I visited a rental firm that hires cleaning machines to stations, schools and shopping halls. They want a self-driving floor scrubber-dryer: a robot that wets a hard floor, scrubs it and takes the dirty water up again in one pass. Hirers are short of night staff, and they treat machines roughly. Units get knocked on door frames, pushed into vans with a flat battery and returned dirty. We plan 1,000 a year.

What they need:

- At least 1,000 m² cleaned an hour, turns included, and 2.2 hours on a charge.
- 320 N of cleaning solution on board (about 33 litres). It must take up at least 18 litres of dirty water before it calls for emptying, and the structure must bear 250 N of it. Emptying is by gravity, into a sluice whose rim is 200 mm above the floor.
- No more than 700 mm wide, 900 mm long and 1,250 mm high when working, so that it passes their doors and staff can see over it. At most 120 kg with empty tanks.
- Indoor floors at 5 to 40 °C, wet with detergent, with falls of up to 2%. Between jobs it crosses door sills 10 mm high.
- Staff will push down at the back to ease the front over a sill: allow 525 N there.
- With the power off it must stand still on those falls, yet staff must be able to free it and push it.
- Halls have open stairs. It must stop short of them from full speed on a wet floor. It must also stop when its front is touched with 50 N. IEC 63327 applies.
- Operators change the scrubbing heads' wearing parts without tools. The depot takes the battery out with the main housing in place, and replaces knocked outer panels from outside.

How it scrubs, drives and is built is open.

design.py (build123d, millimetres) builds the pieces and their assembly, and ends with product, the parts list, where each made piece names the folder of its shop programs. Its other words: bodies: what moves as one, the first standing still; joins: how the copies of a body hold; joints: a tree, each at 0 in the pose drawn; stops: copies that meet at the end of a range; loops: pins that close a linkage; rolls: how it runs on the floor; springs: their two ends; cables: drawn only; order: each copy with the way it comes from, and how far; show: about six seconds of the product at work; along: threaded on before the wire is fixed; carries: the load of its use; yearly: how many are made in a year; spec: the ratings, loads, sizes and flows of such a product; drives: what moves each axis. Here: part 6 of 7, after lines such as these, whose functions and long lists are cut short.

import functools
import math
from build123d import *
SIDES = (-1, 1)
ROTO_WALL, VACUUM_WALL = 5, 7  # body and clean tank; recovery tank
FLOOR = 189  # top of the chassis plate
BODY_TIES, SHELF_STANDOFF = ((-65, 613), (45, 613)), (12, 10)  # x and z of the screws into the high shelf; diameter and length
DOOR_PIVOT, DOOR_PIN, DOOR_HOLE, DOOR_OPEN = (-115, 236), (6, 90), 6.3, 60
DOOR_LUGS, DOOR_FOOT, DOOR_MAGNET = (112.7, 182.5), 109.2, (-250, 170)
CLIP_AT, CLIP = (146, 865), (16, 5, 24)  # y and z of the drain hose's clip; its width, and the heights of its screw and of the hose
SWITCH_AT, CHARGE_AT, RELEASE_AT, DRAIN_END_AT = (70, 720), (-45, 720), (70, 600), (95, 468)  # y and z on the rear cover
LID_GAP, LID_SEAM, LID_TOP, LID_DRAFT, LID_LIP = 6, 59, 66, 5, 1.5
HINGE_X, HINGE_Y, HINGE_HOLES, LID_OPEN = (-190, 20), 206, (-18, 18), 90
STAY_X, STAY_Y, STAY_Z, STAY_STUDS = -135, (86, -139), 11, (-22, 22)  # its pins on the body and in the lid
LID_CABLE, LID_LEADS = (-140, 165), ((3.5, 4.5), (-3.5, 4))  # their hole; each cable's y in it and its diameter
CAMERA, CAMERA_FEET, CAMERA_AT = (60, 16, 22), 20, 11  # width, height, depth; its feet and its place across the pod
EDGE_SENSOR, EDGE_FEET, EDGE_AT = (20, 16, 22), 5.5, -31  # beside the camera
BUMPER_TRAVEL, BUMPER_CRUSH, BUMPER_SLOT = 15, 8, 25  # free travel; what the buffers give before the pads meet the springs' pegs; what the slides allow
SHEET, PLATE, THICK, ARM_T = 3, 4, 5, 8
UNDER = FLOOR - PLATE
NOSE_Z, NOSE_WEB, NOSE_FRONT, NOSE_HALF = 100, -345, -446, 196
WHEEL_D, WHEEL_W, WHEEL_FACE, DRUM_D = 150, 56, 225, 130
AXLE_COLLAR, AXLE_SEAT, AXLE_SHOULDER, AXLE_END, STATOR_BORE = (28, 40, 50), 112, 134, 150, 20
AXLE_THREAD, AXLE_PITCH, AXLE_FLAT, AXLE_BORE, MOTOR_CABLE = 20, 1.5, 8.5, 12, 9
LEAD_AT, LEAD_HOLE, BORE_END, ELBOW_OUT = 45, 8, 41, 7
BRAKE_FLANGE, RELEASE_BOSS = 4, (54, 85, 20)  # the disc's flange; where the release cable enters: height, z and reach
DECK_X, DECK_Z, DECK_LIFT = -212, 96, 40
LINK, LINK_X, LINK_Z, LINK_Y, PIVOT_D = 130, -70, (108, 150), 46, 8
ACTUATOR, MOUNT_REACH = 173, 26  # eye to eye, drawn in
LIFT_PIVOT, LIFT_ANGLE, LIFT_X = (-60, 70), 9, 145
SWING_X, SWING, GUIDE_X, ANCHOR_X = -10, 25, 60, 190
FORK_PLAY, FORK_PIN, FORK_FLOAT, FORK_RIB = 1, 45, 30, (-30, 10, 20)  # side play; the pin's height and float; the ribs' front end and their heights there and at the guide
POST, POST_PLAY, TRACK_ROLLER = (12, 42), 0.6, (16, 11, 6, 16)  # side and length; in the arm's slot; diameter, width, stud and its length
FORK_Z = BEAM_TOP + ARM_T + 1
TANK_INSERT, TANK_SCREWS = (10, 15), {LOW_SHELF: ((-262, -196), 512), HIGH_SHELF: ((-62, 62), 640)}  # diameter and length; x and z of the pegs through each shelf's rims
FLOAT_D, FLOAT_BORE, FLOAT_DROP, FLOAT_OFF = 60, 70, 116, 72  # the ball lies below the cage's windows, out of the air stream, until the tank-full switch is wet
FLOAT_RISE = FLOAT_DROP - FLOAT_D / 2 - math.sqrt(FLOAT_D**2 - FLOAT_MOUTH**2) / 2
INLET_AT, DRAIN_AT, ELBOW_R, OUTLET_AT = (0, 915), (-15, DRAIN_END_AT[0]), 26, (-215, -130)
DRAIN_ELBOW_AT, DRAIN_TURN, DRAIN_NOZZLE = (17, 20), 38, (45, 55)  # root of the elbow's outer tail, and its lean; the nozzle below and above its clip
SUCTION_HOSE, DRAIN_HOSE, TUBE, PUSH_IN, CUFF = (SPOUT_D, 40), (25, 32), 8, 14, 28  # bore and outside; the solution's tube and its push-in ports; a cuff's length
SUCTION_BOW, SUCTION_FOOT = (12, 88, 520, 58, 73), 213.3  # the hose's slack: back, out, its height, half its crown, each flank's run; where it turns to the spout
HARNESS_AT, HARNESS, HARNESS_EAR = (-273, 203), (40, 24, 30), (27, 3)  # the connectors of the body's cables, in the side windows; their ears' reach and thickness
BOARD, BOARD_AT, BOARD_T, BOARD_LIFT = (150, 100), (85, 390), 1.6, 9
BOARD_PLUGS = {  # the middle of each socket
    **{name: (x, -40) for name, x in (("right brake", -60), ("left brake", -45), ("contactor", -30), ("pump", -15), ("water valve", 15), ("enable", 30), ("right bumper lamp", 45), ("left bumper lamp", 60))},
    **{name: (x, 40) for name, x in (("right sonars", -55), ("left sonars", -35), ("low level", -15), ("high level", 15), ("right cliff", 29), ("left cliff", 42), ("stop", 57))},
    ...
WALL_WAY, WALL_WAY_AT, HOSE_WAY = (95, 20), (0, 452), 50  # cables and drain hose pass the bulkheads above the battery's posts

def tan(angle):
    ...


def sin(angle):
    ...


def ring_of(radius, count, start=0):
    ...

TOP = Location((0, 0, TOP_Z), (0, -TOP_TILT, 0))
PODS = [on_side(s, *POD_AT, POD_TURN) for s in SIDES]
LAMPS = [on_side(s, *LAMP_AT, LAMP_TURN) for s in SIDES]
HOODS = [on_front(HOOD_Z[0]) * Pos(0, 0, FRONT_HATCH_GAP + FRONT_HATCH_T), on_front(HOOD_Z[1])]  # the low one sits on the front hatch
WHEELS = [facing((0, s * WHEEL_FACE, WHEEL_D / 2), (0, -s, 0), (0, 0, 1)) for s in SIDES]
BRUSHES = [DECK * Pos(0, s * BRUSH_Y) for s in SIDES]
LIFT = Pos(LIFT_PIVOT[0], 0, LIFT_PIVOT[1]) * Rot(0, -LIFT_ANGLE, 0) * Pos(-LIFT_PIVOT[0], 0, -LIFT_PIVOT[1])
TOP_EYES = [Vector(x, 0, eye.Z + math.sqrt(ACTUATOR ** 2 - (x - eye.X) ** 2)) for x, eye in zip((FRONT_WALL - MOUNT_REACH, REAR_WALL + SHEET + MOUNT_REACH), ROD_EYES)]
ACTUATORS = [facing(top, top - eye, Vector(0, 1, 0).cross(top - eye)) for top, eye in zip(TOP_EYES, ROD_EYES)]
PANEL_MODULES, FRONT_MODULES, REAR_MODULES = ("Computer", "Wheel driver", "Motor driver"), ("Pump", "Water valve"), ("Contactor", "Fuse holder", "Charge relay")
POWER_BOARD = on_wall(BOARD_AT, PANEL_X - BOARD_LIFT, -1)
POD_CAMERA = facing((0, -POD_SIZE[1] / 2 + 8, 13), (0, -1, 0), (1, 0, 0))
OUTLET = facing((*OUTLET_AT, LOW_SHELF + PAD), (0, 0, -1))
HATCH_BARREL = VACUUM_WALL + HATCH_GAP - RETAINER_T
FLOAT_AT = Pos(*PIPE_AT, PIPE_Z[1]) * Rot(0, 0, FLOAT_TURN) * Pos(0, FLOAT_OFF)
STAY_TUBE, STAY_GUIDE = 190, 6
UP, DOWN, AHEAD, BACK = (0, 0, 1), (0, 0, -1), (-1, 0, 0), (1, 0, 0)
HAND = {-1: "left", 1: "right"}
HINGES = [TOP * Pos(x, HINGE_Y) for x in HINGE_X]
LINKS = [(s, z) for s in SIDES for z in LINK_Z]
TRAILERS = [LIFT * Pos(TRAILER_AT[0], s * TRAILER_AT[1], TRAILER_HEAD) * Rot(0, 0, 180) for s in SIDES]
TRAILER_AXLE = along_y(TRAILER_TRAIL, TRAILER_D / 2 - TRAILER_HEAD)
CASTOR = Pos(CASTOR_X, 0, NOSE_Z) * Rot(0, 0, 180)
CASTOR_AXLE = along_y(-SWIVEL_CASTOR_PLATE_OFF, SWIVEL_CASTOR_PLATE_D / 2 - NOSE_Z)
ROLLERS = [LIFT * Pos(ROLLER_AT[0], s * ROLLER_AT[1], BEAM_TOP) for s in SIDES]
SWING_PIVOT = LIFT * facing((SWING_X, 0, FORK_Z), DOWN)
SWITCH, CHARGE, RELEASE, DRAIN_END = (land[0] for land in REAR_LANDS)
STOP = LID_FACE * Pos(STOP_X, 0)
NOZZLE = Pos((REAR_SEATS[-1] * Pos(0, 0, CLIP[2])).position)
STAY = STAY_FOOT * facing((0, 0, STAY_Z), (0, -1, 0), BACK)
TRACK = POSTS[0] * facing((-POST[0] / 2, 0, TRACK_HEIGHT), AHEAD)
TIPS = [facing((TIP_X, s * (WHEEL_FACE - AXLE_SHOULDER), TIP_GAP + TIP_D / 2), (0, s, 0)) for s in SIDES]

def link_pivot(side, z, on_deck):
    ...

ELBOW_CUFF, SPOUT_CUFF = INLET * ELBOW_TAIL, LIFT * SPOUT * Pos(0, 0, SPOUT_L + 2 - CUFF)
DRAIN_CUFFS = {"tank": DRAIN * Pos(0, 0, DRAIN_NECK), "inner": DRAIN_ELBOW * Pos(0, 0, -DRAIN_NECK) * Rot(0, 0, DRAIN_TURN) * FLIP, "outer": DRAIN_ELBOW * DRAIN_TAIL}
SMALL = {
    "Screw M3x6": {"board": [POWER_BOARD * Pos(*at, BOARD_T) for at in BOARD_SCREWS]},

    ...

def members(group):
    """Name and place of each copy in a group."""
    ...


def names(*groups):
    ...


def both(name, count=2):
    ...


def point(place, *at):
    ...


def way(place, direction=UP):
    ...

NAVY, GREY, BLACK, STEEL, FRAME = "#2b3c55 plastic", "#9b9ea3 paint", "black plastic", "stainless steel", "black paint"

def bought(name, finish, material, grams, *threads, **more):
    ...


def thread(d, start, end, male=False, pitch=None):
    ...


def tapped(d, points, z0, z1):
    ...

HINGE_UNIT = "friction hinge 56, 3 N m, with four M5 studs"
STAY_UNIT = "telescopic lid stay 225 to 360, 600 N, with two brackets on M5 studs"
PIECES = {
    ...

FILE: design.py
    "Hinge base": bought(HINGE_UNIT, "blackened steel", "stainless steel 304", 75, *[thread(5, (u, -34, 0), (u, -34, -13), True) for u in HINGE_HOLES]),
    "Hinge leaf": bought(HINGE_UNIT, "blackened steel", "stainless steel 304", 45, *[thread(5, (u, -22, LID_GAP), (u, -22, LID_GAP + 13), True) for u in HINGE_HOLES]),
    **{name: bought(STAY_UNIT, STEEL, "stainless steel 304", 45, *[thread(5, (0, v, 0), (0, v, -18), True) for v in STAY_STUDS]) for name in ("Stay foot", "Stay head")},
    "Stay tube": bought(STAY_UNIT, STEEL, "stainless steel 304", 55),
    "Stay rod": bought(STAY_UNIT, STEEL, "stainless steel 304", 40),
    "Lid buffer": {"bought": "FOOT 12x6"},
    **{kind: {"bought": "ISO7380 " + kind.split()[1], "finish": STEEL, "material": "stainless steel 304"} for kind in SMALL if kind.startswith("Screw")},
    **{kind: {"bought": "TAPPING " + kind.split()[2]} for kind in SMALL if kind.startswith("Tapping")},
    **{kind: {"bought": kind.upper()} for kind in SMALL if kind.startswith("Insert")},
    **{kind: {"bought": "ISO10511 " + kind.split()[2]} for kind in SMALL if kind.startswith("Lock nut")},
    **{kind: {"bought": "ISO4035 " + kind.split()[2]} for kind in SMALL if kind.startswith("Jam nut")},
    "Body insert": bought("knurled blind insert M6 with a collar, for a 5 mm wall", "brass", "brass", 4.5, *tapped(6, [(0, 0)], -ROTO_WALL, 13 - ROTO_WALL)),
    "Hatch insert": bought("knurled blind insert M6 with a collar, barrel 11.5", "brass", "brass", 5, *tapped(6, [(0, 0)], -HATCH_BARREL, 13 - HATCH_BARREL)),
    "Tank insert": bought("knurled heat-set insert M6, 10 x 15, with a closed end", "brass", "brass", 7, *tapped(6, [(0, 0)], 0, 3 - TANK_INSERT[1])),
    "Tank peg": bought("spacer sleeve 6.2 x 10 x 12, A2", STEEL, "stainless steel 304", 4.6),
    "Weld nut M5": bought("hexagon weld nut DIN 929 M5, plain", FRAME, "mild steel", 1.7, *tapped(5, [(0, 0)], 0, 4)),
    "Weld nut M8": bought("hexagon weld nut DIN 929 M8, A2", STEEL, "stainless steel 304", 5.3, *tapped(8, [(0, 0)], 0, 6.5)),
    "Shelf standoff": bought("weld standoff M6, 12 x 10, plain", FRAME, "mild steel", 7, *tapped(6, [(0, 0)], SHELF_STANDOFF[1], 0)),
    "Washer M5": {"bought": "ISO7089 M5"},
    "Large washer M4": bought("large washer ISO 7093 4.3 x 12 x 1", STEEL, "stainless steel 304", 0.8),
    "Bezel washer": bought("large washer ISO 7093 3.2 x 9 x 0.8", STEEL, "stainless steel 304", 0.4),
    "Pivot bush": bought("flanged plain bush 8 x 10 x 5.5, flange 15, plastic", "dark grey plastic", "filled pa6 with solid lubricant", 0.37),
    "Swing bush": bought("flanged plain bush 8 x 10 x 9.5, flange 15, plastic", "dark grey plastic", "filled pa6 with solid lubricant", 0.55),
    "Clinch nut": {"bought": "CLINCH M5"},
    "Clinch nut M4": {"bought": "CLINCH M4"},
    "Board clip": bought("self-clinching snap-top standoff 12, for a 3.2 hole", "aluminium", "aluminium", 0.4),
    "Board standoff": {"bought": "STANDOFF M3x12"},
    "Long standoff": bought("hexagon weld standoff M5 x 95, plain", FRAME, "mild steel", 38, *tapped(5, [(0, 0)], 95, 79)),
    "Magnet": {"bought": "MAGNET 12x3"},
    "Sensor magnet": {"bought": "MAGNET 6x3"},
}


def copies(k, *pieces):
    return [f"{name}-{k}" for name in pieces]


BODIES = {
    "frame": ["Chassis plate-1"],
    "castor fork": ["Castor fork-1"],
    "castor wheel": ["Castor wheel-1"],
    "deck": [*copies(1, "Deck plate", "Deck apron", "Deck bracket"), *both("Clevis cheek"), "Spring seat-2", *both("Brush motor"), *both("Hose nozzle"),
             *names("apron", "apron washers", "lower seat", "brush motors", "links on deck", "deck nuts", "deck eye", "deck eye nut")],
    **{f"link {k}": [f"Deck link-{k}", *names(f"link {k} bushes")] for k in range(1, 5)},
    "deck actuator": ["Deck actuator-1", *names("deck top bush")],
    "deck rod": ["Deck actuator rod-1", *names("deck eye bush")],
    "lift fork": [*copies(1, "Lift fork", "Spring post", "Track roller stud", "Guide screw", "Guide sleeve", "Spring lug"), *both("Fork rib"),
                  *names("fork bushes", "swing pivot", "swing nut", "track nut", "fork eye", "fork eye nut")],
    "track roller": ["Track roller-1"],
    "squeegee actuator": ["Squeegee actuator-1", *names("fork top bush")],
    "squeegee rod": ["Squeegee actuator rod-1", *names("fork eye bush")],
    "squeegee": [*copies(1, "Squeegee beam", "Swing arm", "Spring anchor", "Rear wall", "Front wall", "Suction spout", "Rear blade", "Front blade", "Rear band", "Front band"), *copies(2, "Spring post", "Guide sleeve", "Spring lug"),
                 *[c for k in (1, 2) for c in copies(k, "Roller washer", "Roller screw", "Trailer stem", "Trailer nut", "Trailer knob", "Squeegee knob", "End seal")], *names("swing bush", "rear blade", "front blade", "roller nuts", "knob nuts", "spout cuff", "spout clamp")],
    "lid": [*copies(1, "Lid tray", "Lid top", "Screen bezel", "Screen", "Stop ring", "Stop button", "Stay head"), *both("Hinge leaf"), *both("Lid buffer", 3),
            *names("hinge leaves", "leaf washers", "stay head nuts", "stay washers", "lid", "bezel", "bezel washers", "stop nut")],
    "stay tube": ["Stay tube-1"],
    "stay rod": ["Stay rod-1"],
    "stop head": ["Stop button head-1"],
    "release lever": ["Brake release lever-1"],
    "float": ["Float ball-1"],
    "bumper": [*copies(1, "Bumper", "Left bumper lens", "Right bumper lens"), *names("bumper inserts", "bumper slides", "slide washers", "bumper magnets", "bumper lamps")],
}
# Every screw in a metal thread that has no lock nut or jam nut goes in with medium thread-locker, and so does the axles' nut.
JOINS = [
    *[[c, "Chassis plate-1", "weld"] for c in ("Front bulkhead-1", "Rear bulkhead-1", "Nose plate-1", "Cross rib-1", *both("Long rib"), *both("Door post"), *both("Wheel bracket"), *both("Keel plate"))],  # MIG fillets
    *[[c, "Nose plate-1", "weld"] for c in both("Long rib")], *[[c, "Cross rib-1", "weld"] for c in (*both("Long rib"), *both("Wheel bracket"))],
    *[[c, host, "weld"] for row, host in ((names("front wall nuts"), "Front bulkhead-1"), (names("rear wall nuts", "long standoffs"), "Rear bulkhead-1"), (names("flange nuts"), "Low shelf-1"),
                                          (names("shelf standoffs"), "High shelf-1"), (names("knob nuts"), "Squeegee beam-1")) for c in row],  # before coating
    *[[c, host, "press"] for group, host in (("body inserts", "Body-1"), ("rear inserts", "Body-1"), ("front inserts", "Body-1"), ("hatch inserts", "Recovery tank-1"), ("bumper inserts", "Bumper-1"),
                                              ("camera inserts", "Body-1")) for c in names(group)],
    *[[c, tank, "press"] for tank, group in (("Clean tank-1", "low inserts"), ("Recovery tank-1", "high inserts")) for c in names(group)],
    ["Actuator mount-1", "Front bulkhead-1", "weld"], ["Actuator mount-2", "Rear bulkhead-1", "weld"],
    *[[c, "Deck plate-1", "weld"] for c in ("Deck bracket-1", *both("Clevis cheek"))], *[[c, "Lift fork-1", "weld"] for c in (*both("Fork rib"), "Spring post-1")],  # TIG
    ["Spring post-2", "Swing arm-1", "weld"],
    *[[c, "Squeegee beam-1", "weld"] for c in copies(1, "Rear wall", "Front wall", "Suction spout")],
    *[[c, f"Deck link-{k}", "press"] for k in range(1, 5) for c in names(f"link {k} bushes")],
    *[[c, host, kind] for group, host, kind in (
        ("fork bushes", "Lift fork-1", "press"), ("swing bush", "Swing arm-1", "press"), ("deck top bush", "Deck actuator-1", "press"), ("deck eye bush", "Deck actuator rod-1", "press"),
        ("fork top bush", "Squeegee actuator-1", "press"), ("fork eye bush", "Squeegee actuator rod-1", "press"), ("clinch nuts", "Electronics panel-1", "press"), ("board standoffs", "Electronics panel-1", "press"),
        ("module nuts", "Electronics panel-1", "press"), ("board clips", "Electronics panel-1", "press"), ("board clips", "Power board-1", "snap"),
        ("hose trim", "Rear bulkhead-1", "snap"), ("low rims", "Low shelf-1", "snap"), ("high rims", "High shelf-1", "snap"),
        ("hose grommets", "Chassis plate-1", "snap"), ("nose grommets", "Nose plate-1", "snap"), ("floor trims", "Chassis plate-1", "snap"), ("front trims", "Front bulkhead-1", "snap"), ("rear trims", "Rear bulkhead-1", "snap"),
        ("panel trims", "Electronics panel-1", "snap"), ("sockets", "Body-1", "snap"), ("clean ports", "Clean tank-1", "press"), ("dirty port", "Recovery tank-1", "press"),
        ("left lead sleeves", "Wheel axle-1", "press"), ("right lead sleeves", "Wheel axle-2", "press"), ("left cover magnets", "Left cover-1", "glue"), ("right cover magnets", "Right cover-1", "glue"),
        ("left cover magnets", "Chassis plate-1", "magnet"), ("right cover magnets", "Chassis plate-1", "magnet"),
        ("sleeve grommets", "Body-1", "snap"), ("exhaust seal", "Chassis plate-1", "press"),
        ("elbow cuff", "Hose elbow-1", "press"), ("spout cuff", "Suction spout-1", "press"), ("exhaust clamps", "Exhaust bend-1", "clamp"),
        ("elbow clamp", "Suction cuff-1", "clamp"), ("spout clamp", "Suction cuff-2", "clamp"),
        ("tank cuff", "Drain spigot-1", "press"), ("inner cuff", "Drain elbow-1", "press"), ("outer cuff", "Drain elbow-1", "press"),
        *[(f"{name} clamp", f"Drain cuff-{k}", "clamp") for k, name in enumerate(DRAIN_CUFFS, 1)],
        ("tank seals", "Recovery tank-1", "press"), ("blower seal", "Blower-1", "press"), ("low pads", "Low shelf-1", "glue"), ("high pads", "High shelf-1", "glue"),
        ("bumper magnets", "Bumper-1", "glue"), ("bumper lamps", "Bumper-1", "glue"), ("left hub magnets", "Brush hub-1", "glue"), ("right hub magnets", "Brush hub-2", "glue"),
        ("left door magnet", "Left door-1", "glue"), ("right door magnet", "Right door-1", "glue")) for c in names(group)],
    *[[tank, pad, "rests"] for tank, group in (("Clean tank-1", "low pads"), ("Recovery tank-1", "high pads")) for pad in names(group)],
    *[[c, "Chassis plate-1", "rests"] for c in both("Door pivot")],
    *[[pipe, seal, "press"] for pipe, seal in zip(("Hose elbow-1", "Standpipe-1", "Standpipe-1", "Exhaust pipe-1", "Tank outlet-1", *both("Level sensor")),
                                                  names("tank seals", "blower seal", "exhaust seal", "clean ports", "dirty port"))],
    ["Exhaust bend-1", "Blower-1", "press"], ["Exhaust bend-1", "Exhaust pipe-1", "press"], ["Drain plug-1", "Drain nozzle-1", "press"], ["Socket cap-1", "Charge socket-1", "press"],
    ["Filler collar-1", "Clean tank-1", "press"], ["Hatch tray-1", "Recovery tank-1", "press"], ["Lid grommet-1", "Body-1", "snap"], ["Front seal-1", "Front hatch-1", "glue"],
    *[[ball, socket, "snap"] for ball, socket in zip(names("left studs", "right studs", "left pod studs", "right pod studs"), names("sockets"))], ["Drain nozzle-1", "Drain clip-1", "snap"],
    *[[c, "Lid tray-1", "glue"] for c in both("Lid buffer", 3)], ["Hatch gasket-1", "Hatch cover-1", "glue"],
    ["Float cage-1", "Standpipe-1", "glue"], ["Air filter-1", "Float cage-1", "press"], ["Debris basket-1", "Hose elbow-1", "snap"],
    ["Filler cap-1", "Clean tank-1", "press"], ["Screen-1", "Screen bezel-1", "glue"],
    ["Left bumper lens-1", "Bumper-1", "glue"], ["Right bumper lens-1", "Bumper-1", "glue"],
    *[[f"Sonar-{k}", f"{'Left' if k < 3 else 'Right'} cover-1", "snap"] for k in range(1, 5)],
]
JOINTS = [
    {"name": "castor swivel", "type": "hinge", "on": "frame", "moves": "castor fork", "at": point(CASTOR, 0, 0, -9), "axis": UP},
    {"name": "castor roll", "type": "hinge", "on": "castor fork", "moves": "castor wheel", "at": point(CASTOR * CASTOR_AXLE), "axis": [0, -1, 0]},
    *[{"name": f"link {k}", "type": "hinge", "on": "frame", "moves": f"link {k}", "at": point(link_pivot(s, z, 0), 0, 0, 3), "axis": [0, 1, 0]} for k, (s, z) in enumerate(LINKS, 1)],
    {"name": "deck level", "type": "hinge", "on": "link 1", "moves": "deck", "at": point(link_pivot(*LINKS[0], 1), 0, 0, 3), "axis": [0, 1, 0]},
    {"name": "deck actuator tilt", "type": "hinge", "on": "frame", "moves": "deck actuator", "at": point(ACTUATORS[0]), "axis": [0, 1, 0]},
    {"name": "deck lift", "type": "slide", "on": "deck actuator", "moves": "deck rod", "at": point(ACTUATORS[0], 0, 0, -100), "axis": way(ACTUATORS[0], DOWN), "range": [0, DECK_LIFT]},
    {"name": "fork tilt", "type": "hinge", "on": "frame", "moves": "lift fork", "at": [LIFT_PIVOT[0], 0, LIFT_PIVOT[1]], "axis": [0, 1, 0]},
    {"name": "squeegee actuator tilt", "type": "hinge", "on": "frame", "moves": "squeegee actuator", "at": point(ACTUATORS[1]), "axis": [0, 1, 0]},
    {"name": "squeegee lift", "type": "slide", "on": "squeegee actuator", "moves": "squeegee rod", "at": point(ACTUATORS[1], 0, 0, -100), "axis": way(ACTUATORS[1], DOWN),
     "range": [0, SQUEEGEE_STROKE := round((TOP_EYES[1] - Vector(LIFT_X, 0, FORK_Z + PLATE + FORK_PIN)).length - ACTUATOR - 0.05, 1)]},
    {"name": "squeegee swing", "type": "hinge", "on": "lift fork", "moves": "squeegee", "at": point(SWING_PIVOT, 0, 0, 3), "axis": way(LIFT), "range": [-SWING, SWING]},
    {"name": "track roller", "type": "hinge", "on": "lift fork", "moves": "track roller", "at": point(TRACK, 0, 0, TRACK_ROLLER[1] / 2), "axis": way(TRACK)},
    {"name": "lid", "type": "hinge", "on": "frame", "moves": "lid", "at": point(HINGES[0], 0, 0, LID_GAP / 2), "axis": way(TOP, AHEAD), "range": [0, LID_OPEN], "holds_by": ["Hinge base-1", "Hinge leaf-1"]},
    {"name": "stay tilt", "type": "hinge", "on": "frame", "moves": "stay tube", "at": point(STAY), "axis": way(TOP, AHEAD)},
    {"name": "stay slide", "type": "slide", "on": "stay tube", "moves": "stay rod", "at": point(STAY, 0, 0, STAY_TUBE - STAY_GUIDE), "axis": way(STAY)},
    {"name": "stop button", "type": "slide", "on": "lid", "moves": "stop head", "at": point(STOP, 0, 0, 8), "axis": way(STOP, DOWN), "range": [0, 4], "holds_by": ["Stop button-1", "Stop button head-1"]},
    {"name": "bumper", "type": "slide", "on": "frame", "moves": "bumper", "at": [-400, 0, NOSE_Z + PLATE], "axis": BACK, "range": [0, BUMPER_TRAVEL]},
    {"name": "brake release", "type": "hinge", "on": "frame", "moves": "release lever", "at": point(RELEASE, 0, 0, -4), "axis": BACK, "range": [0, 90], "holds_by": ["Brake release-1", "Brake release lever-1"]},
    {"name": "float", "type": "slide", "on": "frame", "moves": "float", "at": point(FLOAT_AT, 0, 0, FLOAT_D / 2 - FLOAT_DROP), "axis": UP, "range": [0, FLOAT_RISE], "holds_by": "load"},
]
DRIVES = [
    {"joint": "deck lift", "by": ["Deck actuator-1", "Deck actuator rod-1"], "rated": 750, "peak": 900, "speed": 12, "brake": True},
    {"joint": "squeegee lift", "by": ["Squeegee actuator-1", "Squeegee actuator rod-1"], "rated": 300, "peak": 400, "speed": 20, "brake": True},
]
for k, side in enumerate(SIDES, 1):
    hand = HAND[side]
    BODIES.update({
        f"{hand} wheel": [*copies(k, "Wheel drum", "Tyre", "Wheel cover", "Magnet ring", "Outer bearing outer ring", "Inner bearing outer ring", "Shaft seal", "Cover O-ring", "Encoder ring", "Brake disc"),
                          *names(f"{hand} wheel cover", f"{hand} brake disc")],
        f"{hand} brush": [*copies(k, "Brush", "Brush ring", "Brush motor shaft", "Brush hub", "Brush pilot"), *names(f"{hand} hub", f"{hand} hub magnets")],
        f"{hand} roller": [f"Guard roller-{k}"],
        f"{hand} tip roller": [f"Tip roller-{k}"],
        f"{hand} trailer fork": [f"Trailer fork-{k}"],
        f"{hand} trailer wheel": [f"Trailer wheel-{k}"],
        f"{hand} door": [f"{hand.title()} door-1", *names(f"{hand} door magnet")],
    })
    # The bearings are pressed into drum and cover on the bench, by their outer rings. The greased axle slides into the inner rings, which its shoulders locate
    JOINS += [[*copies(k, a, b), kind] for a, b, kind in (
        ("Tyre", "Wheel drum", "overmould"), ("Magnet ring", "Wheel drum", "glue"), ("Outer bearing outer ring", "Wheel drum", "press"), ("Inner bearing outer ring", "Wheel cover", "press"),
        ("Shaft seal", "Wheel cover", "press"), ("Encoder ring", "Wheel cover", "glue"),
        ("Encoder reader", "Stator", "glue"), ("Stator", "Wheel axle", "glue"), ("Cable seal", "Wheel axle", "press"), ("Front camera", "Front hood", "glue"),
        ("Side lens", "Lamp grommet", "press"), ("Side lamp", "Side lens", "glue"), ("Harness plug", "Harness socket", "press"),
        ("Brake seal", "Brake magnet", "press"), ("Axle boss", "Wheel bracket", "weld"), ("Axle plate", "Wheel bracket", "weld"))]
    JOINS += [[f"Lamp grommet-{k}", "Body-1", "snap"], [f"End seal-{k}", "Squeegee beam-1", "glue"], *[[f"Brush ring-{k}", c, "magnet"] for c in names(f"{hand} hub magnets")]]
    JOINTS += [
        {"name": f"{hand} wheel", "type": "hinge", "on": "frame", "moves": f"{hand} wheel", "at": point(WHEELS[k - 1], 0, 0, WHEEL_W / 2), "axis": [0, -1, 0]},
        {"name": f"{hand} brush", "type": "hinge", "on": "deck", "moves": f"{hand} brush", "at": point(BRUSHES[k - 1], 0, 0, 20), "axis": UP},
        {"name": f"{hand} roller", "type": "hinge", "on": "squeegee", "moves": f"{hand} roller", "at": point(ROLLERS[k - 1], 0, 0, 8), "axis": way(LIFT)},
        {"name": f"{hand} tip roller", "type": "hinge", "on": "frame", "moves": f"{hand} tip roller", "at": point(TIPS[k - 1], 0, 0, 8), "axis": [0, -1, 0]},
        {"name": f"{hand} trailer swivel", "type": "hinge", "on": "squeegee", "moves": f"{hand} trailer fork", "at": point(TRAILERS[k - 1], 0, 0, -6), "axis": way(LIFT)},
        {"name": f"{hand} trailer roll", "type": "hinge", "on": f"{hand} trailer fork", "moves": f"{hand} trailer wheel", "at": point(TRAILERS[k - 1] * TRAILER_AXLE), "axis": [0, -1, 0]},
        {"name": f"{hand} door", "type": "hinge", "on": "frame", "moves": f"{hand} door", "at": [DOOR_PIVOT[0], side * DOOR_PIVOT[1], sum(DOOR_LUGS) / 2], "axis": [0, 0, -side], "range": [0, DOOR_OPEN],
         "holds_by": [*names(f"{hand} door magnet"), "Chassis plate-1"]},
    ]
    DRIVES += [
        {"joint": f"{hand} wheel", "by": copies(k, "Stator", "Magnet ring"), "rated": 8, "peak": 20, "speed": 780, "brake": True},
        {"joint": f"{hand} brush", "by": copies(k, "Brush motor", "Brush motor shaft"), "rated": 7, "peak": 14, "speed": 1080},
    ]


def put(pieces, direction, travel):
    return {"put": [pieces] if isinstance(pieces, str) else list(pieces), "from": list(direction), "travel": travel}


def fit(*groups, travel=30, sign=1, then=None):
    """Steps that bring in small parts along their own axes; then: the rest of their way out."""
    ways = {}
    for group in groups:
        for name, at in members(group):
            ways.setdefault(tuple(sign * v for v in way(at)), []).append(name)
    return [{"put": row, "path": [[v * travel for v in direction], *then]} if then else put(row, direction, travel) for direction, row in ways.items()]


def aside(name, steps, direction=None, travel=None, path=None):
    """A group is built on the bench, and then goes in as one."""
    return [{"group": name, "steps": steps}, {"put": ["@" + name], "path": path} if path else put("@" + name, direction, travel)]


def first(*pieces):
    return {"put": list(pieces)}


def wheel_steps(k, side):
    hand, inward, outward = HAND[side], (0, -side, 0), (0, side, 0)
    one = lambda name: f"{name}-{k}"
    return aside(f"{hand} hub motor", [
        first(one("Wheel drum")), put(one("Tyre"), outward, 60),
        put(one("Magnet ring"), inward, 60), put(copies(k, "Outer bearing inner ring", "Outer bearing outer ring"), inward, 60),
        *aside(f"{hand} stator", [first(one("Wheel axle")), *fit(f"{hand} lead sleeves", travel=15), put(one("Axle key"), UP, 20), put(one("Stator"), outward, 60),
                                  put(one("Encoder reader"), inward, 30), put(one("Bearing shim"), outward, 20)], inward, 70),
        *aside(f"{hand} motor cover", [first(one("Wheel cover")), put(copies(k, "Inner bearing inner ring", "Inner bearing outer ring"), outward, 20), put(one("Shaft seal"), inward, 20), put(one("Encoder ring"), outward, 20),
                                       put(one("Cover O-ring"), outward, 20)], inward, 110),
        *fit(f"{hand} wheel cover"), put(one("Brake disc"), inward, 90), *fit(f"{hand} brake disc"), *aside(f"{hand} brake housing", [first(one("Brake magnet")), put(one("Brake seal"), outward, 20)], inward, 95),
    ], outward, 160) + [*fit(f"{hand} brake", travel=47, then=[[0, 0, -200]]), *[{"put": [one(name)], "path": [[0, -side * off, 0], [0, 0, -100]]} for name, off in (("Axle nut", 13), ("Cable seal", 7))]]


def brush_steps(k, side):
    hand = HAND[side]
    return [*aside(f"{hand} hub", [first(f"Brush hub-{k}"), *fit(f"{hand} hub magnets")], DOWN, 40), put(f"Brush pilot-{k}", DOWN, 30), *fit(f"{hand} hub")]


def hood_steps(k):
    out = way(HOODS[k - 1])
    return aside(f"hood {k}", [first(f"Front hood-{k}"), put(f"Front camera-{k}", out, 40)], out, 30)


def side_steps(k, side):
    """All that sits on the body's side goes on from outside, with the body in its place."""
    hand, pod, lamp = HAND[side], way(PODS[k - 1]), way(LAMPS[k - 1])
    return [{"put": [f"Harness plug-{k}"], "path": [[0, 0, 15], [0, side * 80, 0]]}, put(copies(k, "Depth camera", "Edge sensor"), pod, 30), *fit(f"{hand} cameras"),
            *aside(f"{hand} pod", [first(f"Side pod-{k}"), *fit(f"{hand} pod studs")], pod, 50), put(f"Lamp grommet-{k}", lamp, 20),
            *aside(f"{hand} lamp", [first(f"Side lens-{k}"), put(f"Side lamp-{k}", [-v for v in lamp], 20)], lamp, 30)]


LEFT, RIGHT, TILTED, LIFTED = (0, -1, 0), (0, 1, 0), way(TOP), way(LIFT)
TILTED_DOWN, LIFTED_DOWN, LIFTED_BACK = way(TOP, DOWN), way(LIFT, DOWN), way(LIFT, BACK)
ORDER = [  # the frame is welded, reamed and coated before anything else goes on
    first("Chassis plate-1"), put(both("Keel plate"), DOWN, 40), put("Nose plate-1", DOWN, 40), put(both("Long rib"), DOWN, 60), put(both("Door post"), DOWN, 40),
    *[step for k, s in enumerate(SIDES, 1) for step in aside(f"bracket {k}", [first(f"Wheel bracket-{k}"), put(f"Axle boss-{k}", (0, -s, 0), 40), put(f"Axle plate-{k}", (0, -s, 0), 40)], DOWN, 40)],
    put("Cross rib-1", BACK, 60), *aside("front bulkhead", [first("Front bulkhead-1"), put("Actuator mount-1", AHEAD, 40), *fit("front wall nuts")], UP, 40),
    *aside("rear bulkhead", [first("Rear bulkhead-1"), put("Actuator mount-2", BACK, 40), *fit("rear wall nuts", "long standoffs")], UP, 40),
    *fit("hose grommets", "exhaust seal", "floor trims", "front trims", "rear trims", "hose trim", travel=12), put(both("Harness socket"), UP, 20), *fit("harness"), put(copies(1, "Castor plate", "Castor fork", "Castor wheel"), DOWN, 40), *fit("castor"), *fit("castor nuts", travel=15),
    put("Spring seat-1", DOWN, 30), *fit("upper seat"), put("Deck spring-1", DOWN, 40),
    put("Lidar-1", AHEAD, 100), *fit("lidar"), put(both("Cliff sensor"), DOWN, 40), put(both("Bumper sensor"), DOWN, 40), *fit("cliff nuts", "sensor nuts"), *fit("nose grommets", travel=12), *fit("spring pegs", "buffers"),
    *aside("electronics", [first("Electronics panel-1"), *fit("clinch nuts", "module nuts", "board standoffs", "board clips", "panel trims", travel=20),
                          put(copies(1, *PANEL_MODULES, "Power board"), AHEAD, 50), *fit("panel modules", "board")], UP, 300),
    *fit("panel"),
    *aside("deck", [first("Deck plate-1"), put(["Deck bracket-1", *both("Clevis cheek")], UP, 40), put("Deck apron-1", DOWN, 20), *fit("apron washers"), *fit("apron"), put("Spring seat-2", UP, 30), *fit("lower seat")], DOWN, 200),
    *aside("deck actuator", [first("Deck actuator-1", "Deck actuator rod-1"), *fit("deck top bush", "deck eye bush")], path=[[-42, 0, 0], [0, 0, 500]]),
    *aside("lift fork", [first("Lift fork-1"), put(both("Fork rib"), LIFTED, 30), put("Spring post-1", LIFTED_DOWN, 20), *fit("fork bushes", travel=10, sign=-1),
                         *aside("swing arm", [first("Swing arm-1"), put("Spring post-2", LIFTED_DOWN, 20), *fit("swing bush", travel=10, sign=-1)], LIFTED_DOWN, 50), *fit("swing pivot"), *fit("swing nut", travel=40),
                         {"put": copies(1, "Track roller stud", "Track roller"), "path": [way(TRACK, (0, 0, 20)), way(LIFT, (0, 0, -60))]}, *fit("track nut", travel=15),
                         put("Spring lug-1", LIFTED_DOWN, 20), put(both("Guide sleeve"), LIFTED_DOWN, 20), put("Guide screw-1", LIFTED_DOWN, 40),
                         {"put": ["Centring spring-1"], "path": [way(LIFT, (4, 0, 0)), [0, 30, 0]]}, put("Spring lug-2", LIFTED_BACK, 30), put("Spring anchor-1", LIFTED_DOWN, 40)], DOWN, 200),
    *fit("fork on keel", travel=250), *fit("fork nuts", travel=15),
    *aside("squeegee actuator", [first("Squeegee actuator-1", "Squeegee actuator rod-1"), *fit("fork top bush", "fork eye bush")], BACK, 60),
    *fit("deck top eye", travel=50, then=[[0, 0, 400]]), *fit("deck top nut", travel=15, then=[[0, 0, 400]]), *fit("fork top eye", travel=50, then=[[200, 0, 0]]), *fit("fork top nut", travel=15, then=[[200, 0, 0]]),
    *fit("deck eye", "fork eye", "deck eye nut", "fork eye nut", travel=300),
    *[step for k, (s, z) in enumerate(LINKS, 1)
      for step in aside(f"link {k}", [first(f"Deck link-{k}"), *fit(f"link {k} bushes", travel=10, sign=-1)], path=[[0, s * 20, 0], [125, 0, (LINK_Z[0] - z) / 2], [0, 0, -250]])],
    *fit("links on keel", travel=250), *fit("keel nuts", travel=15), *fit("links on deck", travel=65, then=[[0, 0, 400]]), *fit("deck nuts", travel=12, then=[[-115, 0, 0], [0, 0, -250]]),
    put(both("Hose nozzle"), UP, 150), *[put(f"{name}-{k}", (0, s, 0), 40) for name in ("Tip roller", "Tip screw") for k, s in enumerate(SIDES, 1)], *fit("tip nuts", travel=15),
    *wheel_steps(1, -1), *wheel_steps(2, 1),
    put(copies(1, "Brush motor", "Brush motor shaft"), UP, 250), put(copies(2, "Brush motor", "Brush motor shaft"), UP, 250), *fit("brush motors"), *brush_steps(1, -1), *brush_steps(2, 1),
    {"put": ["Strainer-1"], "path": [[0, 0, -13], [15, 0, 0], [0, -80, 0]]}, *fit("strainer"),
    *[{"put": [name], "path": [[-52, 0, 0], [0, 0, -20], [0, s * 220, 0]]} for s, name in zip(SIDES, copies(1, *FRONT_MODULES))],  # they also pass the side windows this way
    *fit("front modules", travel=80, then=[[0, 0, 300]]), put(copies(1, *REAR_MODULES), BACK, 60), *fit("rear modules"),
    *aside("low shelf", [first("Low shelf-1"), *fit("flange nuts"), *fit("low rims", travel=12)], UP, 160), *fit("low shelf", "low pads"),
    put("Battery-1", LEFT, 460), *fit("battery", travel=200),
    *aside("blower shelf", [first("High shelf-1"), *fit("shelf standoffs"), *fit("high rims", travel=12), put(both("Blower mount", 3), DOWN, 20), *fit("blower mounts"), *aside("blower", [first("Blower-1"), *fit("blower seal")], DOWN, 40), *fit("blower")], UP, 160),
    *fit("high shelf", "high pads"), *aside("exhaust", [first("Exhaust bend-1"), *fit("exhaust clamps", sign=-1)], BACK, 100), put("Exhaust pipe-1", DOWN, 340),
    *aside("recovery tank", [
        first("Recovery tank-1"), *fit("high inserts"),
        *fit("tank seals", "dirty port"), *[{"put": [name], "path": [[0, 0, -20], [0, -s * 60, 0], [0, 0, 100]]} for s, name in zip(SIDES, names("hatch inserts"))],
        *aside("tank connector", [first("Drain spigot-1"), put("Drain gasket-1", DOWN, 60)], path=[[0, 0, 60], [0, -60, 0], [0, 0, 400]]), *fit("tank backnut", travel=50),
        put("Hose elbow-1", BACK, 100), *fit("elbow cuff", "tank cuff"), *fit("elbow clamp", "tank clamp"),
        *aside("float", [first("Float cage-1", "Float ball-1"), put("Air filter-1", DOWN, 140)], path=[[42, 32, 0], [0, 0, 220]]), put("Standpipe-1", DOWN, 380),  # the pipe is pushed up into the float
        put("Hatch tray-1", UP, 20), {"put": ["Debris basket-1"], "path": [[-17, 0, 0], [0, 0, 200]]}, *fit("retainers", travel=10, sign=-1),
        *aside("hatch", [first("Hatch cover-1"), put(["Hatch gasket-1", "Pull washer-1"], DOWN, 20), put("Hatch pull-1", UP, 20), *fit("pull")], UP, 50),
        put(both("Hatch knob"), UP, 30), put("Level sensor-2", LEFT, 30),
    ], UP, 80),
    *aside("clean tank", [first("Clean tank-1"), *fit("low inserts", "clean ports"), put("Tank outlet-1", DOWN, 30), put("Filler collar-1", UP, 40), put("Filler cap-1", UP, 50)], UP, 520),
    put("Level sensor-1", LEFT, 30), *fit("tank pegs"), *fit("low tank", "high tank"),
    put("Outlet grille-1", BACK, 130), put("Rear skirt-1", BACK, 150), *fit("rear skirt"),
    *aside("housing", [
        first("Body-1"), *fit("body inserts", "rear inserts", "front inserts", "camera inserts", "sockets", "sleeve grommets"), put("Lid grommet-1", TILTED, 20),
        *aside("handle", [first("Handle-1"), put("Handle grip-1", AHEAD, 200), *fit("grip")], BACK, 150), *fit("handle sleeves"),
        *[{"put": [f"{HAND[s].title()} brace-1"], "path": [[-10, -s * 60, 0], [0, 0, -800]]} for s in SIDES], *fit("handle front", "handle rear", travel=45),
        *aside("lid", [
            first("Lid tray-1"), put(copies(1, "Hinge base", "Hinge leaf"), TILTED_DOWN, 20), put(copies(2, "Hinge base", "Hinge leaf"), TILTED_DOWN, 20), *fit("leaf washers"), *fit("hinge leaves"), put(both("Lid buffer", 3), TILTED_DOWN, 20),
            put(copies(1, "Stay foot", "Stay tube", "Stay rod", "Stay head"), TILTED_DOWN, 50), *fit("stay washers"), *fit("stay head nuts"),
            *aside("lid top", [first("Lid top-1"), put("Screen-1", TILTED, 30), put("Screen bezel-1", TILTED, 20), *fit("bezel washers"), *fit("bezel"), put("Stop ring-1", TILTED, 20),
                               put(["Stop button-1", "Stop button head-1"], TILTED, 60), *fit("stop nut", travel=50)], TILTED, 60), *fit("lid"),
        ], TILTED, 30), *fit("base washers"), put("Stay plate-1", TILTED_DOWN, 30), *fit("hinge bases", "stay foot nuts"),
    ], UP, 1000),
    *fit("body front", travel=150), *fit("body rear"), *fit("tie sleeves"), *fit("ties", travel=40),
    *[step for k, s in enumerate(SIDES, 1) for step in side_steps(k, s)], *hood_steps(2), *fit("high hood"),
    *aside("front hatch", [first("Front hatch-1"), put("Front seal-1", BACK, 20), *hood_steps(1), *fit("low hood"), *fit("hood nuts")], AHEAD, 40), *fit("front hatch"),
    *[put(copies(k, "Brush", "Brush ring"), DOWN, 60) for k in (1, 2)], put(both("Door washer"), UP, 20),
    *[step for s in SIDES for step in aside(f"{HAND[s]} door", [first(f"{HAND[s].title()} door-1"), *fit(f"{HAND[s]} door magnet")], (0, s, 0), 60)],
    *[{"put": [name], "path": [[0, 0, DOOR_PIN[1] + 5], [45, 0, 0], [0, s * 60, 0]]} for s, name in zip(SIDES, both("Door pivot"))],
    *[step for s, sonars in zip(SIDES, (["Sonar-1", "Sonar-2"], ["Sonar-3", "Sonar-4"]))
      for step in aside(f"{HAND[s]} cover", [first(f"{HAND[s].title()} cover-1"), *fit(f"{HAND[s]} studs", f"{HAND[s]} cover magnets"), put(sonars, (0, s, 0), 30)], (0, s, 0), 80)],
    *aside("rear cover", [first("Rear cover-1"), put(["Main switch-1", "Charge socket-1"], BACK, 50), put(copies(1, "Brake release", "Brake release lever"), BACK, 50), *fit("rear nuts", travel=45),
                          put("Drain elbow-1", BACK, 50), *fit("cover backnut", travel=45), *fit("inner cuff", "outer cuff"), *fit("inner clamp", "outer clamp"), put("Socket cap-1", BACK, 20)], BACK, 60),
    put("Drain clip-1", BACK, 20), *fit("rear cover", "clip", travel=45), *aside("nozzle", [first("Drain nozzle-1"), put("Drain plug-1", UP, 20)], BACK, 40),
    put(both("Bumper spring"), AHEAD, 30),
    *aside("bumper", [first("Bumper-1"), *fit("bumper inserts", "bumper magnets", "bumper lamps", travel=15), put("Left bumper lens-1", LEFT, 100), put("Right bumper lens-1", RIGHT, 100)], AHEAD, 150), *fit("slide washers"), *fit("bumper slides"),
    *aside("squeegee", [
        first("Squeegee beam-1"), put(["Rear wall-1", "Front wall-1"], LIFTED_DOWN, 30), put("Suction spout-1", LIFTED, 30), *fit("spout cuff"), *fit("spout clamp"), *fit("knob nuts", travel=60), put(both("End seal"), LIFTED_DOWN, 90),
        put("Rear blade-1", LIFTED_DOWN, 90), put("Rear band-1", LIFTED_DOWN, 90), put("Front blade-1", LIFTED_DOWN, 90), put("Front band-1", LIFTED_DOWN, 90), *fit("rear blade", "front blade"),
        *[step for k in (1, 2) for step in aside(f"trailer {k}", [first(*copies(k, "Trailer stem", "Trailer fork", "Trailer wheel")), put(f"Trailer nut-{k}", LIFTED, 40)], LIFTED_DOWN, 60)],
        put(both("Trailer knob"), LIFTED, 40), put(both("Roller washer"), LIFTED, 20), put(both("Guard roller"), LIFTED, 20), put(both("Roller screw"), LIFTED, 40), *fit("roller nuts", travel=90),
    ], LIFTED_BACK, 250),
    put(both("Squeegee knob"), LIFTED, 30),
]


def lead(d, finish, *route, on="frame", last=0):
    """A cable or hose by its corners, each rounded to three diameters; the last few corners ride on another body."""
    spots = [Vector(*p) for p in route]
    runs = [(b - a).normalized() for a, b in zip(spots, spots[1:])]
    through = []
    for k, spot in enumerate(spots):
        before, after = runs[max(k - 1, 0)], runs[min(k, len(runs) - 1)]
        back = 3 * d * tan(before.get_angle(after) / 2) if 0 < k < len(runs) else 0
        for at, heading in ((spot - before * back, before), (spot + after * back, after)):
            if not through or (at - Vector(*through[-1][1])).length > 0.5:
                through.append([on if k >= len(spots) - last else "frame", [round(v, 1) for v in at], [round(v, 3) for v in heading]])
    return {"d": d, "finish": finish, "through": through}


def plug(name):
    return point(POWER_BOARD, *BOARD_PLUGS[name], BOARD_T)


def axle_leads():
    """The hub motor's cable runs down the axle and parts there: the three phases go up to the stator, the signals down to the encoder."""
    cores = [(2.4, DARK, -2, 30, y, z) for y, z in ring_of(1.4, 3, 90)] + [(3, SIGNAL, 3, -21, 0, 0)]
    return [cable for wheel in WHEELS for cable in (
        lead(MOTOR_CABLE, DARK, point(wheel, 0, 0, AXLE_END + ELBOW_OUT), point(wheel, 0, 0, LEAD_AT + 12)),
        *[lead(d, finish, point(wheel, start - z, y, LEAD_AT + 12), point(wheel, start - z, y, LEAD_AT + z), point(wheel, end, y, LEAD_AT + z)) for d, finish, start, end, y, z in cores])]

def axle_end(side):
    """The last corners of a hub motor's cable, from its way through the chassis."""
    y = side * (WHEEL_FACE - AXLE_END - ELBOW_OUT)
    return (-313, side * 40, 135), (-255, y, 135), (0, y, 135), (0, y, WHEEL_D / 2 + 16)


def into_pod(side, x, across):
    """The last corners of a cable through the body to a unit in a pod."""
    pod = PODS[side > 0]
    return [point(pod, side * u, v, w) for u, v, w in ((across, -8, -18), (across, -8, 13), (x, POD_CAMERA.position.Y + CAMERA[2], 13))]


def through_top(k, *heights):
    return [point(TOP, LID_CABLE[0], LID_CABLE[1] + LID_LEADS[k][0], z) for z in heights]


def suction_bow():
    """Corners of the suction hose on its way down. It bows to the left behind the cables, and gives this slack to the lowered squeegee."""
    x, (back, out, middle, crown, run) = point(ELBOW_CUFF)[0], SUCTION_BOW
    return [(x, 0, middle + crown + run), (x + back, -out, middle + crown), (x + back, -out, middle - crown), (x, 0, middle - crown - run), (x, 0, SUCTION_FOOT)]


def release_start(side):
    """The first corners of a Bowden cable, from its brake."""
    high, z, reach = RELEASE_BOSS
    return [(x, side * (WHEEL_FACE - z), WHEEL_D / 2 + high) for x in (reach, 85)] + [(85, side * 76, 165), (156, side * 76, 165)]


def bay(y, *xs):
    """Corners of a cable that passes the bulkheads' ways, above the battery's posts."""
    return [(x, y, WALL_WAY_AT[1] + 3) for x in xs]


def to_socket(side, y, z):
    """The last corners of a cable from the panel down to a harness socket."""
    return (-306.5, side * y, z), (-306.5, side * y, FLOOR + 21), (HARNESS_AT[0] - HARNESS[0] / 2, side * y, FLOOR + 21)


def from_plug(side, x, z):
    """The first corners of a cable from a harness plug up the body's wall."""
    return (x, side * 209, FLOOR + 2 * HARNESS[2]), (x, side * 209, z)


RED, DARK, SIGNAL, HOSE = "red rubber", "black rubber", "grey rubber", "#3f8fd0 plastic"


def cables():
    return [
        lead(SUCTION_HOSE[1], DARK, point(ELBOW_CUFF, 0, 0, CUFF), *suction_bow(), point(SPOUT_CUFF, 0, 0, CUFF), on="squeegee", last=1),  # suction: a stretch hose, with slack for the squeegee's drop
        lead(DRAIN_HOSE[1], DARK, point(DRAIN_CUFFS["tank"], 0, 0, CUFF), (*DRAIN_AT, DRAIN_END_AT[1]), point(DRAIN_CUFFS["inner"], 0, 0, CUFF)),  # drain, clamped at both ends
        lead(DRAIN_HOSE[1], DARK, point(DRAIN_CUFFS["outer"], 0, 0, CUFF), point(DRAIN_CUFFS["outer"], 0, 0, (CLIP_AT[0] - DRAIN_END_AT[0]) / sin(DRAIN_TURN) - DRAIN_ELBOW_AT[0]),
             point(NOZZLE, 0, 0, -DRAIN_NOZZLE[0] - 20), point(NOZZLE, 0, 0, -DRAIN_NOZZLE[0])),  # drain, up the back to its clip
        lead(2.5, DARK, *[point(NOZZLE, 0, y, z) for y, z in ((17, DRAIN_NOZZLE[1] + 1), (32, DRAIN_NOZZLE[1] + 1), (32, CLIP[0] / 2 + 2), (20, CLIP[0] / 2 + 2))]),  # the drain plug's tether
        lead(5, DARK, *release_start(-1), (156, -76, 520), (146, -76, 550), (146, 66, 550), (182, 66, 550), (182, 66, 590)),  # Bowden cable, left brake's release
        lead(5, DARK, *release_start(1), (156, 76, 290), (182, 40, 325), (182, 40, 505), (182, 74, 545), (182, 74, 590)),  # Bowden cable, right brake's release
        lead(TUBE, HOSE, (-164, 95, 345), (-164, 95, 275), (-215, 95, 275), (-215, -163.7, 275), (-165.3, -163.7, 275), (-165.3, -163.7, 124), on="deck", last=2),  # solution to the left brush
        lead(TUBE, HOSE, (-164, 115, 345), (-164, 115, 310), (-225, 115, 310), (-225, 163.7, 310), (-165.3, 163.7, 310), (-165.3, 163.7, 124), on="deck", last=2),  # solution to the right brush
        lead(TUBE, HOSE, (-174, -141, 417), (-174, -141, 441), (-174, 40, 441), (-225, 40, 441), (-225, 40, 375), (-170, 40, 375), (-170, 69, 375)),  # pump to valve
        lead(TUBE, HOSE, point(OUTLET, 0, 0, 28), (*OUTLET_AT, 350), (-220, -209, 350), (-220, -209, UNDER + 12)),  # tank to strainer
        lead(TUBE, HOSE, (-200, -209, UNDER + 12), (-200, -209, 300), (-174, -141, 300), (-174, -141, 333)),  # strainer to pump
        lead(7, RED, (34, 150, 434), *bay(150, 34), *bay(36, 34, 119), (144, 56, 455), (144, 56, 427)),  # battery to fuse
        lead(7, RED, (146, 114, 416), (192, 114, 416), (192, 98, 368), (170, 98, 368)),  # fuse to contactor
        lead(7, RED, (166, 68, 368), (166, 44, 368), (140, 17, 400), *bay(17, 140, -190), *bay(190, -190, -306), (-306, 190, 310), (-306, 145, 310), (-284, 145, 310)),  # contactor to motor driver
        lead(7, DARK, (-66, 146, 434), *bay(146, -66), *bay(38, -66, -168), *bay(182, -168, -314), (-314, 182, 310), (-314, 135, 310), (-284, 135, 310)),  # battery to motor driver
        lead(6, DARK, (-284, 95, 310), (-305, 95, 310), (-305, 95, 270), (-305, -5, 270), (-305, -5, 325), (-230, -5, 325), (-230, -22, 370), *bay(-22, -230, -100), (-80, -96, 480), (-54, -96, 480)),  # blower
        lead(6, RED, (164, 72, 372), (164, 72, 395), (162, -13, 410), *bay(-13, 162, -243), (-243, 25, 400), (-243, 25, 325), (-310, 25, 325), (-310, 25, 365), (-310, -30, 365), (-310, -30, 310),
             (-284, -30, 310)),  # contactor to wheel driver
        lead(6, DARK, (-56, 146, 434), *bay(146, -56), *bay(30, -56, -235), (-235, 110, 430), (-235, 110, 327), (-305, 110, 327), (-305, 110, 260), (-305, -45, 260), (-305, -45, 310), (-284, -45, 310)),  # battery to wheel driver
        lead(MOTOR_CABLE, DARK, (-284, -130, 310), (-313, -130, 310), (-313, -130, 230), (-313, -40, 230), *axle_end(-1)),  # left hub motor
        lead(MOTOR_CABLE, DARK, (-284, -85, 310), (-313, -85, 310), (-313, -85, 245), (-313, 40, 245), *axle_end(1)),  # right hub motor
        lead(6, DARK, (-284, 75, 310), (-315, 75, 310), (-315, 75, 215), (-275, 75, 215), (-275, -185, 215), (-230, -185, 215), (-230, -185, 300), (-230, -135, 300), (-230, -135, 246), on="deck", last=2),  # left brush motor
        lead(6, DARK, (-284, 115, 310), (-310, 115, 310), (-310, 155, 310), (-310, 155, 215), (-310, 115, 215), (-270, 115, 215), (-270, 185, 215), (-230, 185, 215), (-230, 185, 300), (-230, 135, 300), (-230, 135, 246), on="deck", last=2),  # right brush motor
        lead(5, DARK, (-284, 50, 310), (-305, 50, 310), (-305, 50, 280), (-305, 85, 280), (-305, 85, 325), (-160, 85, 325), (-160, 85, 260), (-160, 58, 260), on="deck actuator", last=1),  # deck actuator
        lead(5, DARK, (-284, 30, 310), (-315, 30, 310), (-315, 30, 360), (-315, 78, 360), (-315, 78, 327), (-210, 78, 327), (-210, -5, 360), *bay(-5, -210, 130), (130, -5, 400), (135, 38, 380), (135, 38, 325),
             on="squeegee actuator", last=1),  # squeegee actuator
        lead(5, RED, (187.2, -40, 720), (166, -40, 720), (166, -92, 690), (166, -90, 370), (148, -90, 370)),  # charge plus, to the relay
        lead(5, RED, (145, -70, 373), (145, -70, 401), (145, 75, 401), (145, 75, 418)),  # charge relay to fuse
        lead(2.5, SIGNAL, (187.2, -45, 726), (160, -45, 726), (160, -100, 700), (160, -100, 410), (135, -90, 410), (135, -90, 384)),  # pilot pin to the relay's coil
        lead(5, DARK, (187.2, -50, 720), (154, -50, 720), (154, -36, 650), *bay(-36, 154, 70), (40, 0, 480), (-50, 40, 480), (-56, 154, 480), (-56, 154, 434)),  # charge minus
        lead(3.5, RED, (140, 95, 420), (156, 95, 420), (156, 125, 440), (156, 125, 600), (156, 65, 660), (156, 65, 720), (179.6, 65, 720)),  # fuse to switch
        lead(3.5, RED, (179.6, 75, 720), (150, 75, 720), (154, 10, 660), (154, 10, 560), *bay(10, 145, -200), *bay(178, -200), (-298, 178, 445), (-298, 178, 392.5), (-298, 150, 392.5),
             (-270.6, 150, 392.5)),  # switch to board
        lead(3.5, DARK, (-66, 154, 434), (-66, 154, 470), (-46, 130, 470), *bay(110, -46), *bay(24, -46, -179), *bay(176, -179), (-290, 176, 440), (-290, 176, 387.5), (-290, 150, 387.5), (-270.6, 150, 387.5)),  # battery to board
        lead(4, DARK, plug("computer"), (-310, 150, 410), (-310, -180, 410), (-280, -180, 410), (-280, -180, 345), (-280, -160, 345)),  # computer supply
        lead(4.5, SIGNAL, (-280, -160, 435), (-280, -196, 435), *to_socket(-1, 196, 435)),  # screen, to the left socket
        lead(4.5, SIGNAL, *from_plug(-1, -280, 920), (-135.3, -209, 920), *through_top(0, -70, 29), (-220, 168, 1020), (-220, 135, 1035), (-105, 135, 1050), (-105, 110, 1050), on="lid", last=5),  # screen, with a loop for the lid
        lead(4, SIGNAL, plug("stop"), (-306.5, 28, 430), *to_socket(1, 197, 430)),  # stop button, to the right socket
        lead(4, SIGNAL, *from_plug(1, -286, 935), (-286, 160, 935), *through_top(1, -56, 24), (-200, 160, 1015), (-200, 125, 1015), (85, 125, 1035), (85, 10.5, 1035), on="lid", last=5),  # stop button, with a loop for the lid
        lead(3.5, DARK, plug("contactor"), (-292, 115, 350), (-292, 115, 327), (-248, 115, 327), (-248, 5, 380), *bay(5, -248, 125), (125, 5, 385), (125, 40, 368), (125, 61, 368)),  # contactor coil
        lead(3.5, DARK, (135, 61, 368), (135, -62, 368)),  # its loop through the charge relay's NC contact
        lead(3.5, DARK, (132, -76, 384), (132, -76, 560), (160, -60, 580), (160, -45, 714), point(CHARGE, 0, 0, -26)),  # through the charging socket's plug switch
        lead(3.5, DARK, (187.2, -41, 714), (170, -41, 714), (153, -30, 690), (153, 70, 690), (153, 70, 600), point(RELEASE, 0, 0, -40)),  # and through the release lever's switch
        lead(2.5, SIGNAL, plug("mirror contact"), (-300, 125, 405), (-300, 8, 405), (-300, 8, 327), (-252, 8, 327), *bay(0, -252, 120), (120, 0, 392), (150, 40, 385), (150, 62, 374)),  # the contactor's mirror contact
        lead(3.5, DARK, plug("left brake"), (-300, 130, 350), (-300, 130, 320), (-300, 160, 320), (-300, 160, 255), (-300, -40, 255), (-300, -40, 180), (-300, -75, 180), (-55, -75, 180), (-55, -125, 180), (0, -125, 180), (0, -125, 125)),  # left brake
        lead(3.5, DARK, plug("right brake"), (-296, 145, 350), (-296, 145, 330), (-304, 166, 320), (-304, 166, 250), (-300, 40, 250), (-300, 40, 180), (-300, 62, 180), (-55, 62, 180), (-55, 125, 180), (0, 125, 180), (0, 125, 125)),  # right brake
        lead(3.5, DARK, plug("pump"), (-300, 100, 350), (-300, 100, 380), (-300, 0, 380), (-300, 0, 330), (-170, 0, 330), (-170, 0, 375), (-170, -45, 375)),  # pump
        lead(3.5, DARK, plug("water valve"), (-305, 70, 350), (-305, 70, 380), (-305, 105, 380), (-305, 105, 330), (-245, 105, 330), (-245, 105, 405), (-178, 105, 405)),  # water valve
        lead(3, SIGNAL, plug("enable"), (-300, 55, 350), (-300, 55, 322), (-300, 62, 310), (-284, 62, 310)),  # enable, board to motor driver
        lead(3, SIGNAL, (-284, 52, 310), (-320, 52, 310), (-320, -95, 310), (-284, -95, 310)),  # enable, on to the wheel driver
        lead(3, SIGNAL, (-280, -160, 360), (-280, -170, 360), (-300, -170, 360), (-300, -170, 310), (-300, -140, 310), (-284, -140, 310)),  # CAN, computer to wheel driver
        lead(3, SIGNAL, (-284, -70, 310), (-310, -70, 310), (-310, 30, 310), (-310, 30, 290), (-294, 30, 290)),  # CAN, wheel driver to motor driver
        lead(3, SIGNAL, (-294, 40, 290), (-305, 40, 290), (-305, 40, 410), (-305, 20, 410), plug("CAN")),  # CAN, motor driver to power board
        lead(4.5, SIGNAL, (-280, -160, 375), (-280, -175, 375), (-310, -175, 375), (-310, 0, 375), (-367, 0, 375), (-367, 0, 185)),  # lidar
        lead(3.5, SIGNAL, (-280, -160, 420), (-280, -201, 420), *to_socket(-1, 201, 420)),  # left depth camera, to the socket
        lead(3.5, SIGNAL, *from_plug(-1, -268, 745), (-110, -205, 745), *into_pod(-1, CAMERA_AT, 4)),  # left depth camera
        lead(3.5, SIGNAL, (-280, -160, 405), (-280, -178, 405), (-280, -178, 456), (-280, 202, 456), *to_socket(1, 202, 456)),  # right depth camera, to the socket
        lead(3.5, SIGNAL, *from_plug(1, -268, 745), (-110, 205, 745), *into_pod(1, CAMERA_AT, 4)),  # right depth camera
        lead(2.5, SIGNAL, plug("left edge"), (-312, 125, 412.5), (-312, 125, 456), (-312, -170, 456), *to_socket(-1, 209, 456)),  # left edge sensor, to the socket
        lead(2.5, SIGNAL, *from_plug(-1, -260, 735), (-104, -205, 735), *into_pod(-1, EDGE_AT, -4)),  # left edge sensor
        lead(2.5, SIGNAL, plug("right edge"), (-306.5, 125, 420), *to_socket(1, 206, 420)),  # right edge sensor, to the socket
        lead(2.5, SIGNAL, *from_plug(1, -260, 735), (-104, 205, 735), *into_pod(1, EDGE_AT, -4)),  # right edge sensor
        lead(3.5, SIGNAL, (-280, -160, 390), (-280, -175, 390), (-280, -175, 420), (-310, -175, 420), (-310, 0, 420), (-390, 0, 420), (-390, 0, 368), point(HOODS[0], 0, 0, -12)),  # low camera
        lead(3.5, SIGNAL, (-270, -160, 390), (-270, -205, 390), *to_socket(-1, 205, 390)),  # high camera, to the socket
        lead(3.5, SIGNAL, *from_plug(-1, -286, 761), (-340, -192, 761), (-380, -140, 761), (-391, -70, 761), (-391, 0, 761), (-402, 0, 761)),  # high camera
        lead(2.5, DARK, plug("left lamp"), (-295, 150, 375), (-295, -5, 375), (-295, -5, 460), (-295, -190, 460), *to_socket(-1, 212, 460)),  # left lamp, to the socket
        lead(2.5, DARK, *from_plug(-1, -274, 852), (-80, -209, 852), point(LAMPS[0], 0, -50, -13.5), point(LAMPS[0], 0, -30.5, -13.5)),  # left lamp
        lead(2.5, DARK, plug("right lamp"), (-306.5, 150, 365), *to_socket(1, 210, 365)),  # right lamp, to the socket
        lead(2.5, DARK, *from_plug(1, -274, 852), (-80, 209, 852), point(LAMPS[1], 0, -50, -13.5), point(LAMPS[1], 0, -30.5, -13.5)),  # right lamp
        lead(2.5, DARK, plug("left bumper lamp"), (-300, 25, 350), (-300, 25, 330), (-300, -105, 330), (-360, -105, 330), (-360, -105, 178), (-350, -105, 160), (-350, -105, 110), (-350, -192, 110), (-390, -198, 110), (-402, -200, 112), (-409, -193, 116.5), on="bumper", last=2),  # left bumper lamp
        lead(2.5, DARK, plug("right bumper lamp"), (-305, 40, 350), (-305, 105, 350), (-360, 105, 350), (-360, 105, 178), (-350, 105, 160), (-350, 105, 110), (-350, 192, 110), (-390, 198, 110), (-402, 200, 112), (-409, 193, 116.5), on="bumper", last=2),  # right bumper lamp
        lead(2.5, SIGNAL, plug("left cliff"), (-295, 43, 430), (-295, 43, 380), (-295, 0, 380), (-360, 0, 380), (-360, -100, 380), (-360, -100, 178), (-350, -100, 160), (-350, -100, 113), (-375, -100, 113), (-375, -130, 113), (-400, -130, 113), (-400, -130, 104)),  # left cliff sensor
        lead(2.5, SIGNAL, plug("right cliff"), (-295, 56, 430), (-295, 56, 385), (-295, 100, 385), (-360, 100, 385), (-360, 100, 178), (-350, 100, 160), (-350, 100, 113), (-375, 100, 113), (-375, 130, 113), (-400, 130, 113), (-400, 130, 104)),  # right cliff sensor
        lead(2.5, SIGNAL, plug("left bumper"), (-305, 20, 390), (-305, 20, 330), (-305, -95, 330), (-360, -95, 330), (-360, -95, 178), (-350, -95, 160), (-350, -95, 110), (-396, -104, 110), (-396, -104, 72), (-422, -102, 72), (-422, -102, 83)),  # left bumper sensor
        lead(2.5, SIGNAL, plug("right bumper"), (-295, 20, 370), (-295, 95, 370), (-360, 95, 370), (-360, 95, 178), (-350, 95, 160), (-350, 95, 110), (-396, 104, 110), (-396, 104, 72), (-422, 102, 72), (-422, 102, 83)),  # right bumper sensor
        lead(2.5, SIGNAL, plug("left sonars"), (-295, 120, 430), (-295, 120, 460), (-270, 120, 460), (-270, -195, 460), (-210, -195, 420), (-210, -235, 420), (-70, -235, 420), (-70, -235, 273), (-35, -235, 273)),  # left sonars
        lead(2.5, SIGNAL, plug("right sonars"), (-285, 140, 430), (-285, 200, 430), (-210, 200, 420), (-210, 235, 420), (-70, 235, 420), (-70, 235, 273), (-35, 235, 273)),  # right sonars
        lead(2.5, SIGNAL, (-17, -235, 273), (-1, -235, 273)),  # left sonar link
        lead(2.5, SIGNAL, (-17, 235, 273), (-1, 235, 273)),  # right sonar link
        lead(2.5, SIGNAL, plug("low level"), (-295, 100, 430), (-295, 100, 455), (-265, 100, 455), (-265, -200, 455), (-229, -210, 455), (-229, -210, 510), (-229, -197, 510)),  # clean tank empty
        lead(2.5, SIGNAL, plug("high level"), (-295, 70, 430), (-295, 70, 450), (-270, 70, 450), (-270, -200, 450), (-212, -200, 450), (-212, -200, 560), (-212, -192, 600), (-212, -192, 815), (-30, -192, 815), (0, -206, 820),
             (0, -206, 850), (0, -197, 850)),  # recovery tank full
        *axle_leads(),
    ]


product = {
    "name": "Floor scrubber-dryer robot",
    "yearly": 1000,
    "pieces": PIECES,
